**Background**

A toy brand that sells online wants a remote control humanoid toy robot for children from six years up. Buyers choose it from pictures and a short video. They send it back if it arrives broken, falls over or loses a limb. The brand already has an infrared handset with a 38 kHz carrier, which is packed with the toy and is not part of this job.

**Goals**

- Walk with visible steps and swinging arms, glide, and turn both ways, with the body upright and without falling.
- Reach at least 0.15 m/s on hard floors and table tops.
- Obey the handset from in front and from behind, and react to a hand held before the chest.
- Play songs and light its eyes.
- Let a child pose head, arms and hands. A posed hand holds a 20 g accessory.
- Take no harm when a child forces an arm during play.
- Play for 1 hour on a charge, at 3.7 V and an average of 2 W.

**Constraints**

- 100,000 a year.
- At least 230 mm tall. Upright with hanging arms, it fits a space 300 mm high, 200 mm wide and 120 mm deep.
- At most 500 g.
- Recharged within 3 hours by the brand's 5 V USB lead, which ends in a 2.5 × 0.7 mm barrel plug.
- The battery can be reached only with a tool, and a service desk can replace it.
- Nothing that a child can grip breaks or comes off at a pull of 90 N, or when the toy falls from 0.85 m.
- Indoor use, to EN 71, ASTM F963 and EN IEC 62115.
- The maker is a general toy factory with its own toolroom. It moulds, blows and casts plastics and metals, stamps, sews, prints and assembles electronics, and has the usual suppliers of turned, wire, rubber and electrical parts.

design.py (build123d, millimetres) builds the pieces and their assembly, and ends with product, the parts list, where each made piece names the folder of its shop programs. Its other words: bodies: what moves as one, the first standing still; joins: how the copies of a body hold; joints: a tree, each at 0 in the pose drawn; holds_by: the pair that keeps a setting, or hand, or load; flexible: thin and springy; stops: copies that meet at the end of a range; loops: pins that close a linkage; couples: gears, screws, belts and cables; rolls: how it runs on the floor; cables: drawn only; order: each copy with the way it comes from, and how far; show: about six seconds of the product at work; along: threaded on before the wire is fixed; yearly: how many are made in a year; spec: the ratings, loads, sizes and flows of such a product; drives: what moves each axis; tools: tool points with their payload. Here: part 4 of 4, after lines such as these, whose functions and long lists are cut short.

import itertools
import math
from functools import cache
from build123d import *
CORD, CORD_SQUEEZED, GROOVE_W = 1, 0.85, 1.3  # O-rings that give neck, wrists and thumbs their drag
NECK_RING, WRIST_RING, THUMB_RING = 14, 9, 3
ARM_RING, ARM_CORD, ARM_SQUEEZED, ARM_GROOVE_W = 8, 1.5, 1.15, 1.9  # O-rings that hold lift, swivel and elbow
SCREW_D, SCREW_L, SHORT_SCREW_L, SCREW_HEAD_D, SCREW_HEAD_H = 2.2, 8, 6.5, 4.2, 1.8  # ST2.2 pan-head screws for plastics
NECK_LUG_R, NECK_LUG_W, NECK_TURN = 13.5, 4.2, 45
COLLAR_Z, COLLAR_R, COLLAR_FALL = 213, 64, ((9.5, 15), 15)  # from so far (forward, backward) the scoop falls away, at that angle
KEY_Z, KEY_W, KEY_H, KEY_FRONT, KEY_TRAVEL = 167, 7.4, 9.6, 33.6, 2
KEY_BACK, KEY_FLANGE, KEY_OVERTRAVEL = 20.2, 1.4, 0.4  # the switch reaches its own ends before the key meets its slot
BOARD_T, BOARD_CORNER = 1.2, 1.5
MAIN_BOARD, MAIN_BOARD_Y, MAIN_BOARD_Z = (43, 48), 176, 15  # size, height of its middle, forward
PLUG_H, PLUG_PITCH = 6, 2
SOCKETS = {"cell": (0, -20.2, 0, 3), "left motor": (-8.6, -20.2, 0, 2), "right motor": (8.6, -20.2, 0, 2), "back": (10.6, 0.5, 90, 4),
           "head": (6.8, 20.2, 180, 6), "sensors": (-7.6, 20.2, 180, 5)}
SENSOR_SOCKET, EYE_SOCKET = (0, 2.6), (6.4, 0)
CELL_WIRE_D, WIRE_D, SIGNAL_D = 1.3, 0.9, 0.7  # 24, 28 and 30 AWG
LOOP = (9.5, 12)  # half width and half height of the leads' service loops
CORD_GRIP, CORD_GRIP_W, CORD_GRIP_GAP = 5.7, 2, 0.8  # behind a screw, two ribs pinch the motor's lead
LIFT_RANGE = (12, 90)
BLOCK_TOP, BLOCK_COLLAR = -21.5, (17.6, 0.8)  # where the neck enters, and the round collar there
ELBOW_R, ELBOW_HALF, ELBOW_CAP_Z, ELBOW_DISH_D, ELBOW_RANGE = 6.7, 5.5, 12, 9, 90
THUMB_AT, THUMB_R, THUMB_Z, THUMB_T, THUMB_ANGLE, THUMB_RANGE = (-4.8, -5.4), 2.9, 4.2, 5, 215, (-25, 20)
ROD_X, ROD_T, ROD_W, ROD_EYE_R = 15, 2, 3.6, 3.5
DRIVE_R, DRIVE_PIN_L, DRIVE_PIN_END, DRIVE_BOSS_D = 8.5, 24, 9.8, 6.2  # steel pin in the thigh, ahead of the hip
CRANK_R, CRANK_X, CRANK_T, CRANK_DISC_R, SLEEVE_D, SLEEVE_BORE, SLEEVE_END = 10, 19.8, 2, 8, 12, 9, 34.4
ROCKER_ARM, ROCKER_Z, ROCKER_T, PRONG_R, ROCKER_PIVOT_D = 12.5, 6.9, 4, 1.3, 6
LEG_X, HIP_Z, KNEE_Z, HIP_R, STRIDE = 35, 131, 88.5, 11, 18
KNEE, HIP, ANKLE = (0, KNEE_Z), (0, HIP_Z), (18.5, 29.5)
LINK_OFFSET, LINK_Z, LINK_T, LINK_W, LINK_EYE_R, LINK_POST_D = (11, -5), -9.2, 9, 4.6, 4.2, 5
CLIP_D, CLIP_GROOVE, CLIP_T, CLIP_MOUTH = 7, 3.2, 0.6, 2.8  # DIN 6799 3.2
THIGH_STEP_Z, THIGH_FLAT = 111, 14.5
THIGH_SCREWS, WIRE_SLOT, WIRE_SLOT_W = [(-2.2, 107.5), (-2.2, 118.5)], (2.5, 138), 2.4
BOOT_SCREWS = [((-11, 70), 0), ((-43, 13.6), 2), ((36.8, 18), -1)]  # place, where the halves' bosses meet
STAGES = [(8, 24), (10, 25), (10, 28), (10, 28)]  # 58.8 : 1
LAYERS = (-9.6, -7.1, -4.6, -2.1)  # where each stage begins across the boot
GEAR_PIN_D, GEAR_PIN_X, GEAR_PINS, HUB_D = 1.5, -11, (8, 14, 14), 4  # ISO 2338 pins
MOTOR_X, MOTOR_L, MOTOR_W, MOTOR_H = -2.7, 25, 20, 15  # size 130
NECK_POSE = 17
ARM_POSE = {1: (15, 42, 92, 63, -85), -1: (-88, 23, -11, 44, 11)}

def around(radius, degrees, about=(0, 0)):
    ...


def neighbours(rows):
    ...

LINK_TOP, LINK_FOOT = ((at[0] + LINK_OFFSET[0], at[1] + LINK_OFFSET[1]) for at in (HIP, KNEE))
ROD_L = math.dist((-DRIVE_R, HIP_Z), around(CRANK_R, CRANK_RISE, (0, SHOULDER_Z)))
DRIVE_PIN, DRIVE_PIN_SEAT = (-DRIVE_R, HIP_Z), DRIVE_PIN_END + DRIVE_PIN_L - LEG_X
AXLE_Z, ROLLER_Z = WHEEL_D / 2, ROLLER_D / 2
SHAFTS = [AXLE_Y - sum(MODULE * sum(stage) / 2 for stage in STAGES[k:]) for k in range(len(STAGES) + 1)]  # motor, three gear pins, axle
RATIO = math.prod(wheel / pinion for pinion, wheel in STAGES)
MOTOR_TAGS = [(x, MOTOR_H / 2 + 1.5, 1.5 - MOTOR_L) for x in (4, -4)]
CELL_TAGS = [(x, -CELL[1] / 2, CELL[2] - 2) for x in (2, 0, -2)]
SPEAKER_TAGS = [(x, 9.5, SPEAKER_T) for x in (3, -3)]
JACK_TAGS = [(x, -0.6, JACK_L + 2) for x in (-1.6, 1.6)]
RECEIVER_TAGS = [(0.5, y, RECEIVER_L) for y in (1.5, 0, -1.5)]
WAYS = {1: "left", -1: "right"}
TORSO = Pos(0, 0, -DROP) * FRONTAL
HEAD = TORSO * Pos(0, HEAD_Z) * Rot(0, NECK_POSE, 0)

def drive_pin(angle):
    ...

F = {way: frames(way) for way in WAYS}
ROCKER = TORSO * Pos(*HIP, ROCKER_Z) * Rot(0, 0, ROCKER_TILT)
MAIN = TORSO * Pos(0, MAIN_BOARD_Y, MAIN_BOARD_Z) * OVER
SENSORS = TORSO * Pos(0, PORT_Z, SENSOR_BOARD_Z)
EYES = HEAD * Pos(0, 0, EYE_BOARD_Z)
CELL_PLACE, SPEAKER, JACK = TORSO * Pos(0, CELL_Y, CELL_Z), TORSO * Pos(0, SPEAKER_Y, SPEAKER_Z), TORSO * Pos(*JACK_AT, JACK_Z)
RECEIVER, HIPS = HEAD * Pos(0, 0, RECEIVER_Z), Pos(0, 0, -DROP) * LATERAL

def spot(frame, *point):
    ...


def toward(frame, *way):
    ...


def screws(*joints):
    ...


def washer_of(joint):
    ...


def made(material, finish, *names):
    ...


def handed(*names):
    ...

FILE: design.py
def hinge(name, on, moves, frame, at, axis, **more):
    return {"name": name, "type": "hinge", "on": on, "moves": moves, "at": spot(frame, *at), "axis": toward(frame, *axis), **more}


def put(copies, frame=None, way=(0, 0, 1), travel=30):
    step = {"put": [copies] if isinstance(copies, str) else list(copies)}
    return step | {"from": toward(frame, *way), "travel": travel} if frame else step


def stretched(ring_copy):
    # An O-ring is stretched over the flange and drops into its groove
    return {"put": [ring_copy], "in_place": "opened"}


def group(name, *steps):
    return {"group": name, "steps": list(steps)}


def lead(colour, points, d=WIRE_D):
    """A wire through (body, frame, point); it runs on smoothly at each."""
    places = [Vector(*spot(frame, *point)) for _, frame, point in points]
    runs = [((b - a).normalized() if a != b else Vector()) + ((c - b).normalized() if b != c else Vector()) for a, b, c in neighbours(places)]
    return {"d": d, "finish": f"{colour} plastic", "through": [[body, [round(v, 2) for v in place], [round(v, 3) for v in run.normalized()]] for (body, *_), place, run in zip(points, places, runs)]}


def plugged(socket, pin):
    """The last two points of a wire that ends on that pin of a plug on the main board."""
    *at, turn, pins = SOCKETS[socket]
    return [("torso", MAIN, (*around(PLUG_PITCH * (pin - (pins + 1) / 2), turn, at), BOARD_T + PLUG_H + up)) for up in (3, 0)]


def in_torso(points, forward=0.0):
    return [("torso", TORSO, (x, y, z + forward)) for x, y, z in points]


ACROSS, UP, ALONG, BACKWARD = (1, 0, 0), (0, 1, 0), (0, 0, 1), (0, 0, -1)
WHITE, BLUE, YELLOW, GREY = "white plastic", "#0a55b8 plastic", "#f2e015 plastic", "#a9a6a4 plastic"
MOTOR = "brushed DC motor 130, 3.7 V 1.1 W, 9000 rpm, shaft knurled under the pinion's hub, with 100 nF across its tags"
SWITCH_UNIT = "slide switch SPDT 30 V 0.3 A"  # it carries only the gate current of the load transistor
MOTOR_RPM, MOTOR_RATED, MOTOR_STALL, GEAR_EFFICIENCY = 9000, 0.0006, 0.0018, 0.66  # torques in N m, at 0.3 A and at the 0.75 A of a stall


def one_side(way):
    """Bodies, joints, joins, assembly steps and wires of one leg and one arm."""
    f, side, n = F[way], WAYS[way], 1 if way > 0 else 2
    own, the = lambda piece: f"{side.title()} {piece}-1", lambda piece: f"{piece}-{n}"
    pair = lambda piece: [f"{piece}-{2 * n - 1}", f"{piece}-{2 * n}"]
    s = lambda name: f"{side} {name}"
    out, inward, back = (0, 0, way), (0, 0, -way), BACKWARD
    swing, lift, swivel, elbow, wrist = ARM_POSE[way]
    gears = ["Motor pinion", "First gear", "Second gear", "Third gear", "Output gear"]
    spindles = [s("motor"), s("first gear"), s("second gear"), s("third gear"), s("wheels")]
    (lift_ring, swivel_ring, elbow_ring), wrist_ring = (f"Arm ring-{3 * n - k}" for k in (2, 1, 0)), the("Wrist ring")
    gear_pins = [the("Short gear pin"), *pair("Long gear pin")]

    bodies = {
        s("boot"): [own("boot outer"), own("boot inner"), the("Outer knee cap"), the("Inner knee cap"), *pair("Ankle cap"), the("Sole plate"), the("Gearbox lid"),
                    the("Motor can"), *gear_pins, *screws(s("boot"), s("gearbox"))],
        s("motor"): [the("Motor shaft"), the("Motor pinion")],
        **{body: [the(gear)] for body, gear in zip(spindles[1:4], gears[1:4])},
        s("wheels"): [the("Drive axle"), the("Output gear"), *pair("Wheel"), *pair("Tyre")],
        s("rollers"): [the("Roller axle"), *pair("Roller")],
        s("thigh"): [own("thigh outer"), own("thigh inner"), the("Thigh pad"), the("Drive pin"), *screws(s("thigh"))],
        s("link"): [the("Leg link")],
        s("rod"): [the("Arm rod")],
        # The friction washer lies free between crank and shoulder, and slips on either; it is counted with the crank
        s("crank"): [the("Shoulder crank"), the("Crank pin"), the("Friction washer")],
        s("shoulder"): [own("shoulder front"), own("shoulder back"), the("Shoulder shaft"), the("Clutch spring"), lift_ring, washer_of(s("clutch")), *screws(s("shoulder"), s("clutch"))],
        s("upper arm"): [the("Upper arm front"), the("Upper arm back"), swivel_ring],
        s("elbow block"): [own("elbow block front"), own("elbow block back"), elbow_ring],
        s("forearm"): [own("forearm front"), own("forearm back"), *screws(s("forearm"))],
        s("hand"): [own("hand front"), own("hand back"), wrist_ring, the("Thumb ring"), *screws(s("hand"))],
        s("thumb"): [own("thumb")]}

    # The left boot stands still, and the chain runs up the left leg and down the right one.
    straight = {"after": {s("elbow"): -elbow}}
    stride = {"range": [0, 2 * STRIDE]} if way > 0 else {}
    leg = [hinge(s("knee"), *[s("boot"), s("thigh")][::way], f["boot"], KNEE, ALONG, **stride), hinge(s("hip"), *[s("thigh"), "torso"][::way], f["hip"], HIP, ALONG)][::way]
    joints = [
        hinge(s("link"), s("boot"), s("link"), f["boot"], (*LINK_FOOT, way * (LINK_Z + LINK_T / 2)), ALONG),
        *(hinge(body, s("boot"), body, frame, (0, 0, LAYERS[1]), ALONG) for body, frame in zip(spindles, f["shafts"])),
        hinge(s("rollers"), s("boot"), s("rollers"), f["rollers"], (0, 0, 0), ALONG),
        hinge(s("rod"), s("thigh"), s("rod"), f["rod"], (0, 0, ROD_T / 2), ALONG),
        hinge(s("crank"), "torso", s("crank"), f["crank"], (0, 0, SLEEVE_END - 6), out),
        hinge(s("shoulder"), s("crank"), s("shoulder"), f["crank"], (0, 0, SLEEVE_END), out, holds_by=[the("Friction washer"), own("shoulder front")], **straight),
        hinge(s("lift"), s("shoulder"), s("upper arm"), f["upper arm"], (0, 0, 0), out, range=[a - lift for a in LIFT_RANGE], holds_by=[lift_ring, the("Upper arm back")], **straight),
        hinge(s("swivel"), s("upper arm"), s("elbow block"), f["block"], (0, BLOCK_TOP - 1, 0), (0, way, 0), holds_by=[swivel_ring, own("elbow block front")], **straight),
        hinge(s("elbow"), s("elbow block"), s("forearm"), f["forearm"], (0, 0, 0), inward, range=[-elbow, ELBOW_RANGE - elbow], holds_by=[elbow_ring, own("forearm back")]),
        hinge(s("wrist"), s("forearm"), s("hand"), f["hand"], (0, 1, 0), (0, way, 0), holds_by=[wrist_ring, own("forearm front")]),
        hinge(s("thumb"), s("hand"), s("thumb"), f["thumb"], (0, 0, THUMB_T / 2), out, range=list(THUMB_RANGE), holds_by=[the("Thumb ring"), own("thumb")])]

    pin_y, pin_z = drive_pin(STRIDE)
    slide = (way * (math.hypot(ROCKER_ARM, pin_z - HIP_Z) - ROCKER_ARM), 0, -pin_y - DRIVE_R)
    loops = [{"between": [s("link"), "torso"], "at": spot(f["link"], 0, 0, LINK_T / 2), "axis": list(ACROSS)},
             {"between": [s("rod"), s("crank")], "at": spot(f["rod"], ROD_L, 0, ROD_T / 2), "axis": list(ACROSS)},
             {"between": ["rocker", s("thigh")], "type": "slot", "at": spot(f["thigh"], *DRIVE_PIN, way * (ROCKER_ARM - LEG_X)), "axis": list(ACROSS), "along": toward(ROCKER, *Vector(slide).normalized())}]
    couples = [{"follows": spindles[k], "drive": spindles[k + 1], "ratio": -STAGES[k][1] / STAGES[k][0], "between": [the(gears[k]), the(gears[k + 1])]} for k in (3, 2, 1, 0)]
    drive = {"joint": s("wheels"), "by": [the("Motor can"), the("Motor shaft")], "rated": round(MOTOR_RATED * RATIO * GEAR_EFFICIENCY, 3),
             "peak": round(MOTOR_STALL * RATIO * GEAR_EFFICIENCY, 3), "speed": round(6 * MOTOR_RPM / RATIO)}

    pressed = [(the("Motor pinion"), the("Motor shaft")), (the("Output gear"), the("Drive axle")), *((wheel, the("Drive axle")) for wheel in pair("Wheel")),
               *zip(pair("Tyre"), pair("Wheel")), *((roller, the("Roller axle")) for roller in pair("Roller")),
               (the("Crank pin"), the("Shoulder crank")), (the("Drive pin"), own("thigh inner"))]
    glued = [(the("Outer knee cap"), own("boot outer")), (the("Inner knee cap"), own("boot inner")), *zip(pair("Ankle cap"), (own("boot outer"), own("boot inner"))),
             (the("Upper arm back"), the("Upper arm front")), (own("elbow block back"), own("elbow block front"))]
    stops = [{"joint": s("elbow"), "at": at - elbow, "between": [own("forearm front"), own("elbow block front")]} for at in (0, ELBOW_RANGE)]

    axle, sole, boot, thigh = f["shafts"][4], f["drive"], f["boot"], f["thigh"]
    on_axle = lambda piece: [put(copy, axle, (0, 0, end), 12) for copy, end in zip(pair(piece), (1, -1))]
    leg_steps = [
        group(s("axle"), put(the("Drive axle")), put(the("Output gear"), axle, back), *on_axle("Wheel"), *on_axle("Tyre")),
        group(s("roller set"), put(the("Roller axle")), *on_axle("Roller")),
        group(s("motor set"), put([the("Motor can"), the("Motor shaft")]), put(the("Motor pinion"), axle, back, 12)),
        *(group(f"{body} set", put(pin), put(the(gear), axle, back, 16)) for body, gear, pin in zip(spindles[1:4], gears[1:4], gear_pins)),
        group(s("gear train"), put("@" + s("axle")), *(put(f"@{body} set", sole, (0, -1, 0), 25) for body in spindles[3::-1])),
        group(s("drive"), put(the("Sole plate")), put("@" + s("gear train"), sole), put("@" + s("roller set"), sole), put(the("Gearbox lid"), sole), put(screws(s("gearbox")), sole)),
        group(s("pinned thigh"), put(own("thigh inner")), put(the("Drive pin"), thigh, out, 45)),
        # The leg is stacked on its outer half in plain view, and the motor's lead is laid into its grips before the inner halves close them.
        group(s("leg"), put(own("boot outer")), put("@" + s("drive"), boot, inward, 70),
              *(put(copy, boot, inward, 60) for copy in (own("thigh outer"), the("Leg link"), "@" + s("pinned thigh"), own("boot inner"))),
              put(screws(s("boot")), boot, inward, 40), put(screws(s("thigh")), thigh, out),
              put([the("Outer knee cap"), pair("Ankle cap")[0]], boot, out), put([the("Inner knee cap"), pair("Ankle cap")[1]], boot, inward), put(the("Arm rod"), thigh, inward))]
    closed = lambda name, front, rear, frame, joint, *inside: group(name, put(front), *(put(item, frame, back) for item in inside), put(rear, frame, back), put(screws(joint), frame, back))
    arm_steps = [
        group(s("palm"), put(own("hand back")), *(put(copy, f["hand"]) for copy in (the("Thumb ring"), own("thumb"), own("hand front"))),
              put(screws(s("hand")), f["hand"], back), stretched(wrist_ring)),
        group(s("ball"), put(the("Upper arm front")), put(the("Upper arm back"), f["upper arm"], back), stretched(swivel_ring)),
        group(s("upper limb"), put(own("elbow block front")), *(put(copy, f["block"], back) for copy in ("@" + s("ball"), own("elbow block back")))),
        closed(s("limb"), own("forearm front"), own("forearm back"), f["forearm"], s("forearm"), "@" + s("palm"), "@" + s("upper limb"), elbow_ring),
        closed(s("armoured limb"), own("shoulder front"), own("shoulder back"), f["shoulder"], s("shoulder"), the("Shoulder shaft"), "@" + s("limb"), lift_ring),
        group(s("arm"), put(f"@{s('armoured limb')}"), *(put(copy, f["shaft"], back) for copy in (the("Friction washer"), the("Shoulder crank"), the("Clutch spring"), washer_of(s("clutch")), *screws(s("clutch")))))]

    # The lead is gripped once in the boot and twice in the thigh, clear of the link, and bends close by the axes of knee and hip.
    wires, (slot_x, slot_y), gripped = [], WIRE_SLOT, lambda at: (at[0] + CORD_GRIP, at[1], CORD_GRIP_GAP / 2)
    in_boot = [(-3, 40, -1), (-5, 58, 0.4), gripped(BOOT_SCREWS[0][0]), (-3.6, 76, -1.2)]
    in_thigh = [(-1.6, 82.6, -1.6), (-3.6, KNEE_Z, -1.6), (-1.2, 94.4, -1.6), (2.6, 102, 0), *map(gripped, THIGH_SCREWS), (3.6, 125, 0.5), (4.4, HIP_Z, 0.4), (3.4, 136.4, -2),
                (slot_x, slot_y, -8), (slot_x, slot_y, -THIGH_FLAT)]
    for pin, (colour, tag, aside) in enumerate(zip(("red", "black"), MOTOR_TAGS, (WIRE_D / 2, -WIRE_D / 2)), 1):
        x, y, z = MOTOR_X - tag[2], SHAFTS[0] - tag[0], AXLE_Z + tag[1]
        wires.append(lead(colour, [(s("boot"), sole, (x, y, z)), (s("boot"), sole, (x - 6, y + 1, z + 4)),
                                   *((s(body), f[body], (a + aside, b, way * c)) for body, route in (("boot", in_boot), ("thigh", in_thigh)) for a, b, c in route),
                                   *in_torso(((way * 16.5, 137.8, -2.4), (way * 13.3, 142, -1.4), (way * 12, 149, 0.6)), -aside), *plugged(s("motor"), pin)]))
    return dict(bodies=bodies, leg=leg, joints=joints, stops=stops, loops=loops, couples=couples, drive=drive, pressed=pressed, glued=glued, steps=leg_steps + arm_steps, wires=wires)


LEFT, RIGHT = one_side(1), one_side(-1)


def service_loop(first, last, z):
    """A flat coil of slack between the fences. It makes each lead from the back 130 mm long or more, so that it is plugged in while the back lies open beside the front."""
    steps = round(abs(last - first) / 45)
    return [(x * LOOP[0], MAIN_BOARD_Y + y * LOOP[1], z) for x, y in (around(1 - 0.025 * k, first + (last - first) * k / steps) for k in range(steps + 1))]


def leads(socket, first_pin, colours, starts, route, d=WIRE_D):
    """Wires side by side, each from its own first points, along one route in the torso, to neighbouring pins."""
    middle = (len(colours) - 1) / 2
    return [lead(colour, [*start, *in_torso(route, (middle - k) * d), *plugged(socket, first_pin + k)], d) for k, (colour, start) in enumerate(zip(colours, starts))]


def from_tags(body, frame, tags, stand_off):
    return [[(body, frame, tag), (body, frame, tuple(Vector(tag) + stand_off))] for tag in tags]


def down_the_neck(x, z):
    return [("head", HEAD, (x, -8, 2 * z)), ("head", HEAD, (x, -16, z)), ("torso", TORSO, (x, 208, z))]


product = {
    "name": "QZ-01 infrared remote-control toy robot",  # without its handset
    "yearly": 100000,
    "pieces": {
        **made("ABS", WHITE, "Torso front", "Torso back", "Front head", "Rear head", "Hip carrier", "Gearbox lid"),
        "Clamp bar": {"folder": "clamp_bar", "material": "ABS", "finish": WHITE, "flexible": True},
        **made("ABS", BLUE, "Crown", "Ear cap", "Thigh pad", "Sole plate",
                  *handed("shoulder front", "shoulder back", "hand front", "hand back", "thumb", "thigh outer", "thigh inner", "boot outer", "boot inner")),
        **made("ABS", YELLOW, "Chest plate", "Upper arm front", "Upper arm back", *handed("elbow block front", "elbow block back", "forearm front", "forearm back")),
        **made("ABS", GREY, "Outer knee cap", "Inner knee cap", "Ankle cap"),
        **made("ABS", "black plastic", "Port bezel", "Mouth"),
        **made("ABS", "#d8101e plastic", "Power key"),
        **made("PC", "#0b1822 plastic", "Eye lens"),  # smoked; the blue LEDs shine through
        **made("acetal (POM)", WHITE, "Rocker", "Arm rod", "Shoulder crank", "First gear", "Third gear", "Wheel", "Roller"),
        **made("acetal (POM)", BLUE, "Leg link"),
        **made("PA6", WHITE, "Shoulder shaft", "Motor pinion", "Second gear", "Output gear"),
        **made("TPE", "black rubber", "Tyre"),
        **made("cold-heading steel C10C", "nickel", "Hip axle", "Link axle", "Crank pin", "Drive pin", "Drive axle", "Roller axle"),
        **made("spring steel", "steel", "Clutch spring"),
        **made("rubber NBR", "black rubber", "Friction washer"),
        **made("FR4", "green", "Main board", "Eye board"),
        **made("FR4", "black", "Sensor board"),
        "Screw": {"bought": f"TAPPING {SCREW_D}x{SCREW_L}"},
        "Short screw": {"bought": f"TAPPING {SCREW_D}x{SHORT_SCREW_L}"},
        **{name: {"bought": f"ORING {inner}x{CORD}"} for name, inner in (("Neck ring", NECK_RING), ("Wrist ring", WRIST_RING), ("Thumb ring", THUMB_RING))},
        "Arm ring": {"bought": f"ORING {ARM_RING}x{ARM_CORD}"},
        "Washer": {"bought": "washer DIN 9021 M2.5", "material": "steel", "finish": "zinc steel", "grams": 0.3},
        "Hip clip": {"bought": f"DIN6799 {CLIP_GROOVE}"},
        "Short gear pin": {"bought": f"ISO2338 {GEAR_PIN_D}x{GEAR_PINS[0]}"},
        "Long gear pin": {"bought": f"ISO2338 {GEAR_PIN_D}x{GEAR_PINS[1]}"},
        "Motor can": {"bought": MOTOR, "material": "steel", "finish": "zinc steel", "grams": 17},
        "Motor shaft": {"bought": MOTOR, "material": "steel", "finish": "steel", "grams": 0.8},
        "Cell": {"bought": "lithium-polymer cell 802535, 3.7 V 600 mAh, 3 A at most, with protection circuit, 10k NTC thermistor and 24 AWG leads", "finish": "#2a6fc9 plastic", "grams": 13},
        "Cell pad": {"bought": "self-adhesive foam pad 20 x 6 x 2", "material": "foam", "finish": "black rubber", "grams": 0.05},
        "Speaker": {"bought": "speaker 27 mm, 8 ohm 0.5 W", "finish": "black plastic", "grams": 5},
        "Charging jack": {"bought": "DC jack 2.5 x 0.7 mm, 5 V 1 A", "finish": "black plastic", "grams": 0.6},
        "Rear receiver": {"bought": "infrared receiver module 38 kHz, 3.3 V 1 mA, in a round case with three leads", "finish": "black plastic", "grams": 0.6},
        "Switch body": {"bought": SWITCH_UNIT, "finish": "zinc steel", "grams": 0.5},
        "Switch slider": {"bought": SWITCH_UNIT, "finish": "black plastic", "grams": 0.1}},
    "bodies": {
        **LEFT["bodies"], **RIGHT["bodies"],
        "torso": ["Torso front-1", "Torso back-1", "Chest plate-1", "Port bezel-1", "Main board-1", "Sensor board-1", "Switch body-1", "Cell-1", "Cell pad-1", "Speaker-1", "Clamp bar-1", "Clamp bar-2",
                  "Charging jack-1", "Hip carrier-1", "Hip axle-1", "Link axle-1", "Hip clip-1", "Hip clip-2", washer_of("rocker"), washer_of("jack"),
                  *screws("torso", "main board", "sensor board", "speaker", "cell", "jack", "rocker")],
        "head": ["Front head-1", "Rear head-1", "Crown-1", "Ear cap-1", "Ear cap-2", "Eye lens-1", "Eye lens-2", "Mouth-1", "Eye board-1", "Rear receiver-1", "Neck ring-1", washer_of("receiver"),
                 *screws("head", "eye board", "receiver")],
        "rocker": ["Rocker-1"],
        "key": ["Power key-1", "Switch slider-1"]},
    "joins": [*([*pair, "press"] for pair in LEFT["pressed"] + RIGHT["pressed"]),
              ["Hip axle-1", "Hip carrier-1", "press"], ["Link axle-1", "Hip carrier-1", "press"], ["Hip clip-1", "Hip axle-1", "snap"], ["Hip clip-2", "Hip axle-1", "snap"],
              # Caps, lenses, trim and the halves of upper arms and elbow blocks are solvent-bonded; no screw lies behind a bonded piece.
              *([*pair, "glue"] for pair in LEFT["glued"] + RIGHT["glued"]),
              ["Chest plate-1", "Torso front-1", "glue"], ["Port bezel-1", "Torso front-1", "glue"],
              ["Eye lens-1", "Front head-1", "glue"], ["Eye lens-2", "Front head-1", "glue"], ["Mouth-1", "Front head-1", "glue"],
              ["Crown-1", "Front head-1", "glue"], ["Ear cap-1", "Front head-1", "glue"], ["Ear cap-2", "Front head-1", "glue"], ["Cell pad-1", "Clamp bar-2", "glue"],
              ["Thigh pad-1", "Left thigh outer-1", "snap"], ["Thigh pad-2", "Right thigh outer-1", "snap"],
              ["Switch body-1", "Main board-1", "solder"]],
    "joints": [*LEFT["leg"], hinge("rocker", "torso", "rocker", ROCKER, (0, 0, ROCKER_T / 2), ALONG), *RIGHT["leg"], *LEFT["joints"], *RIGHT["joints"],
               hinge("neck", "torso", "head", TORSO, (0, COLLAR_Z - 1, 0), UP, range=[-NECK_TURN - NECK_POSE, NECK_TURN - NECK_POSE], holds_by=["Neck ring-1", "Torso front-1"]),
               {"name": "power", "type": "slide", "on": "torso", "moves": "key", "at": spot(TORSO, 0, KEY_Z, KEY_BACK), "axis": [0, 0, 1], "range": [-KEY_TRAVEL, 0], "holds_by": ["Switch slider-1", "Switch body-1"]}],
    "stops": [*LEFT["stops"], *RIGHT["stops"], *({"joint": "neck", "at": at - NECK_POSE, "between": ["Rear head-1", "Torso back-1"]} for at in (-NECK_TURN, NECK_TURN)),
              *({"joint": "power", "at": at, "between": ["Switch slider-1", "Switch body-1"]} for at in (-KEY_TRAVEL, 0))],
    "loops": LEFT["loops"] + RIGHT["loops"],
    "couples": LEFT["couples"] + RIGHT["couples"],
    "drives": [LEFT["drive"], RIGHT["drive"]],
    "rolls": {"along": [0, -1, 0], "wheels": [["left wheels", "Tyre-1"], ["right wheels", "Tyre-3"], ["left rollers", "Roller-1"], ["right rollers", "Roller-3"]]},
    "tools": [{"on": f"{WAYS[way].title()} hand front-1", "at": spot(F[way]["hand"], -way * 5, -20, 0), "payload_kg": 0.02} for way in WAYS],

    # Supply: the cell, 3.7 V and 3 A at most, reaches the main board by 24 AWG wires, its own plug and a resettable 1.5 A fuse. An AO3401A (4 A) switches everything
    #   but charger and eyes; the slide switch under the red key carries only its gate's 40 uA. What the motors generate when the toy is pushed goes back to the cell or into a 5.1 V Zener diode.
    #   5 V, 0.3 A from the charging jack passes a Schottky diode to the TP4056, which reads the cell's thermistor; the controller senses the plug and keeps the motors off.
    #   3.3 V, 0.1 A from the XC6206 feeds controller, sound memory and sensors.
    # Motors: each on one 1.5 A bridge of the MX1508 (from 2 V, with a thermal cut-out; 0.3 A running, 0.75 A stalled), by two 28 AWG wires through hip and knee.
    #   No brakes, no encoders: steps are timed and end on the hips' stops, and the tyres slip before a motor stalls.
    # Speaker: on the PAM8302A, two wires. Eyes: 16 mA from the cell, switched by a transistor or by the charger while it charges, by two wires through the neck.
    # Emitters and front receiver: five 30 AWG wires to the sensor board. Rear receiver: three 30 AWG wires through the neck.
    "cables": [
        *LEFT["wires"], *RIGHT["wires"],
        *leads("cell", 1, ("red", "black", "white"), from_tags("torso", CELL_PLACE, CELL_TAGS, (0, -3, 1)),
               [(0, 145.4, -2), (2, 153, -1.2), *service_loop(-45, 585, -1.2), (-1.6, 162, 1.6)], CELL_WIRE_D),
        *leads("back", 1, ("red", "black"), from_tags("torso", JACK, JACK_TAGS, (0.6, -0.4, 1.2)),
               [(-16, 170.5, -6.6), (-12.6, 170.5, -5.2), *service_loop(225, 990, -4.6), (-5, 168, 0)]),
        *leads("back", 3, ("red", "black"), from_tags("torso", SPEAKER, SPEAKER_TAGS, (0, 0, 4)), [(1, 200, -7), (4, 192, -1), *service_loop(45, -585, 2.6)]),
        *leads("head", 1, ("red", "black"), [[("head", EYES, (EYE_SOCKET[0], y, -4.3)), *down_the_neck(1 + y, 1.2)] for y in (0.5, -0.5)], [(-1.6, 202, 1.6)], SIGNAL_D),
        *leads("head", 3, ("red", "black", "white"), [[*start, *down_the_neck(-1 - k * SIGNAL_D, -1.2)] for k, start in enumerate(from_tags("head", RECEIVER, RECEIVER_TAGS, (0, 0, 3)))],
               [(-6, 202, 0.6)], SIGNAL_D),
        *(lead(colour, [("torso", SENSORS, (SENSOR_SOCKET[0] + k, SENSOR_SOCKET[1] + 3, -1.5)), *in_torso([(1 + 1.2 * k, 199.6, 18), (3 + 1.4 * k, 203, 13), (6 + 1.8 * k, 201, 6)]),
                        *plugged("sensors", 3 + k)], SIGNAL_D)
          for k, colour in enumerate(("red", "black", "white", "yellow", "green"), -2))],
    "order": [
        *LEFT["steps"], *RIGHT["steps"],
        group("rear skull", put("Rear head-1"), *(put(copies, HEAD) for copies in ("Rear receiver-1", washer_of("receiver"), screws("receiver")))),
        group("skull", put("Front head-1"), put(["Eye lens-1", "Eye lens-2", "Mouth-1"], HEAD), put("Eye board-1", HEAD, BACKWARD), put(screws("eye board"), HEAD, BACKWARD), put("@rear skull", HEAD, BACKWARD),
              put(screws("head"), HEAD, BACKWARD), stretched("Neck ring-1"), put("Crown-1", HEAD, UP), put("Ear cap-1", HEAD, ACROSS), put("Ear cap-2", HEAD, (-1, 0, 0))),
        # The axles are pressed into the bare carrier up to their collars. With rocker and clips on, hips and legs are one unit that is held by the carrier.
        group("legs", put("Hip carrier-1"), put(["Hip axle-1", "Link axle-1"], TORSO, ACROSS, 70), *(put(copies, TORSO) for copies in ("Rocker-1", washer_of("rocker"), screws("rocker"))),
              *(step for n, (way, side) in enumerate(WAYS.items(), 1)
                for step in (put(f"@{side} leg", TORSO, (way, 0, 0), 45), {"put": [f"Hip clip-{n}"], "path": [[0, 0, -7], [way * 20, 0, 0]]}, put(f"Thigh pad-{n}", TORSO, (way, 0, 0), 10)))),
        group("main set", put("Main board-1"), put(["Switch body-1", "Switch slider-1"], TORSO)),
        group("padded bar", put("Clamp bar-2"), put("Cell pad-1", TORSO, BACKWARD)),
        group("back", put("Torso back-1"), put(["Speaker-1", "Cell-1", "Charging jack-1"], TORSO), put(["Clamp bar-1", "@padded bar", washer_of("jack")], TORSO),
              put(screws("speaker", "cell", "jack"), TORSO)),
        put("Torso front-1"), put("Chest plate-1", TORSO),
        *(put(copies, TORSO, BACKWARD, 45) for copies in (["Port bezel-1", "Power key-1"], "Sensor board-1", screws("sensor board"), "@main set", screws("main board"))),
        # The torso lies on its face in a nest. Each arm and then the legs are laid in by themselves, and only then pinned together.
        *({"put": [f"@{side} arm"], "path": [[0, 20, 0], [way * 60, 0, 0]]} for way, side in WAYS.items()),
        {"put": ["@legs"], "path": [[0, 28, 0], [0, 0, -130]]},
        *({"put": [f"Crank pin-{n}"], "path": [[-way * 7, 0, 0], [0, 30, 0]]} for n, way in enumerate(WAYS, 1)),
        put("@skull", TORSO, BACKWARD, 60), put("@back", TORSO, BACKWARD, 70), put(screws("torso"), TORSO, BACKWARD, 40)],
    "show": [{"light": True, "seconds": 0.3},
             {"move": {"left knee": 2 * STRIDE, "roll": 55, "neck": -2 * NECK_POSE}, "seconds": 0.9},
             {"move": {"left knee": 0, "roll": 110, "neck": 0}, "seconds": 0.9},
             {"move": {"left knee": STRIDE, "roll": 140, "neck": -NECK_POSE}, "seconds": 0.6},
             {"move": {"left shoulder": -80, "left lift": 15, "left swivel": -30, "left elbow": -30, "left wrist": 60, "left thumb": 15,
                       "right shoulder": 40, "right lift": 35, "right swivel": 50, "right elbow": -30, "right wrist": -60, "right thumb": 15}, "seconds": 1.3},
             {"move": {"roll": 0}, "seconds": 1},
             {"move": {"left knee": 0, "neck": 0, **{f"{side} {joint}": 0 for side in WAYS.values() for joint in ("shoulder", "lift", "swivel", "elbow", "wrist", "thumb")}}, "seconds": 1.2}],
    "spec": {"grams": 420, "volts": 3.7, "watts": 2, "run_hours": 1},
}
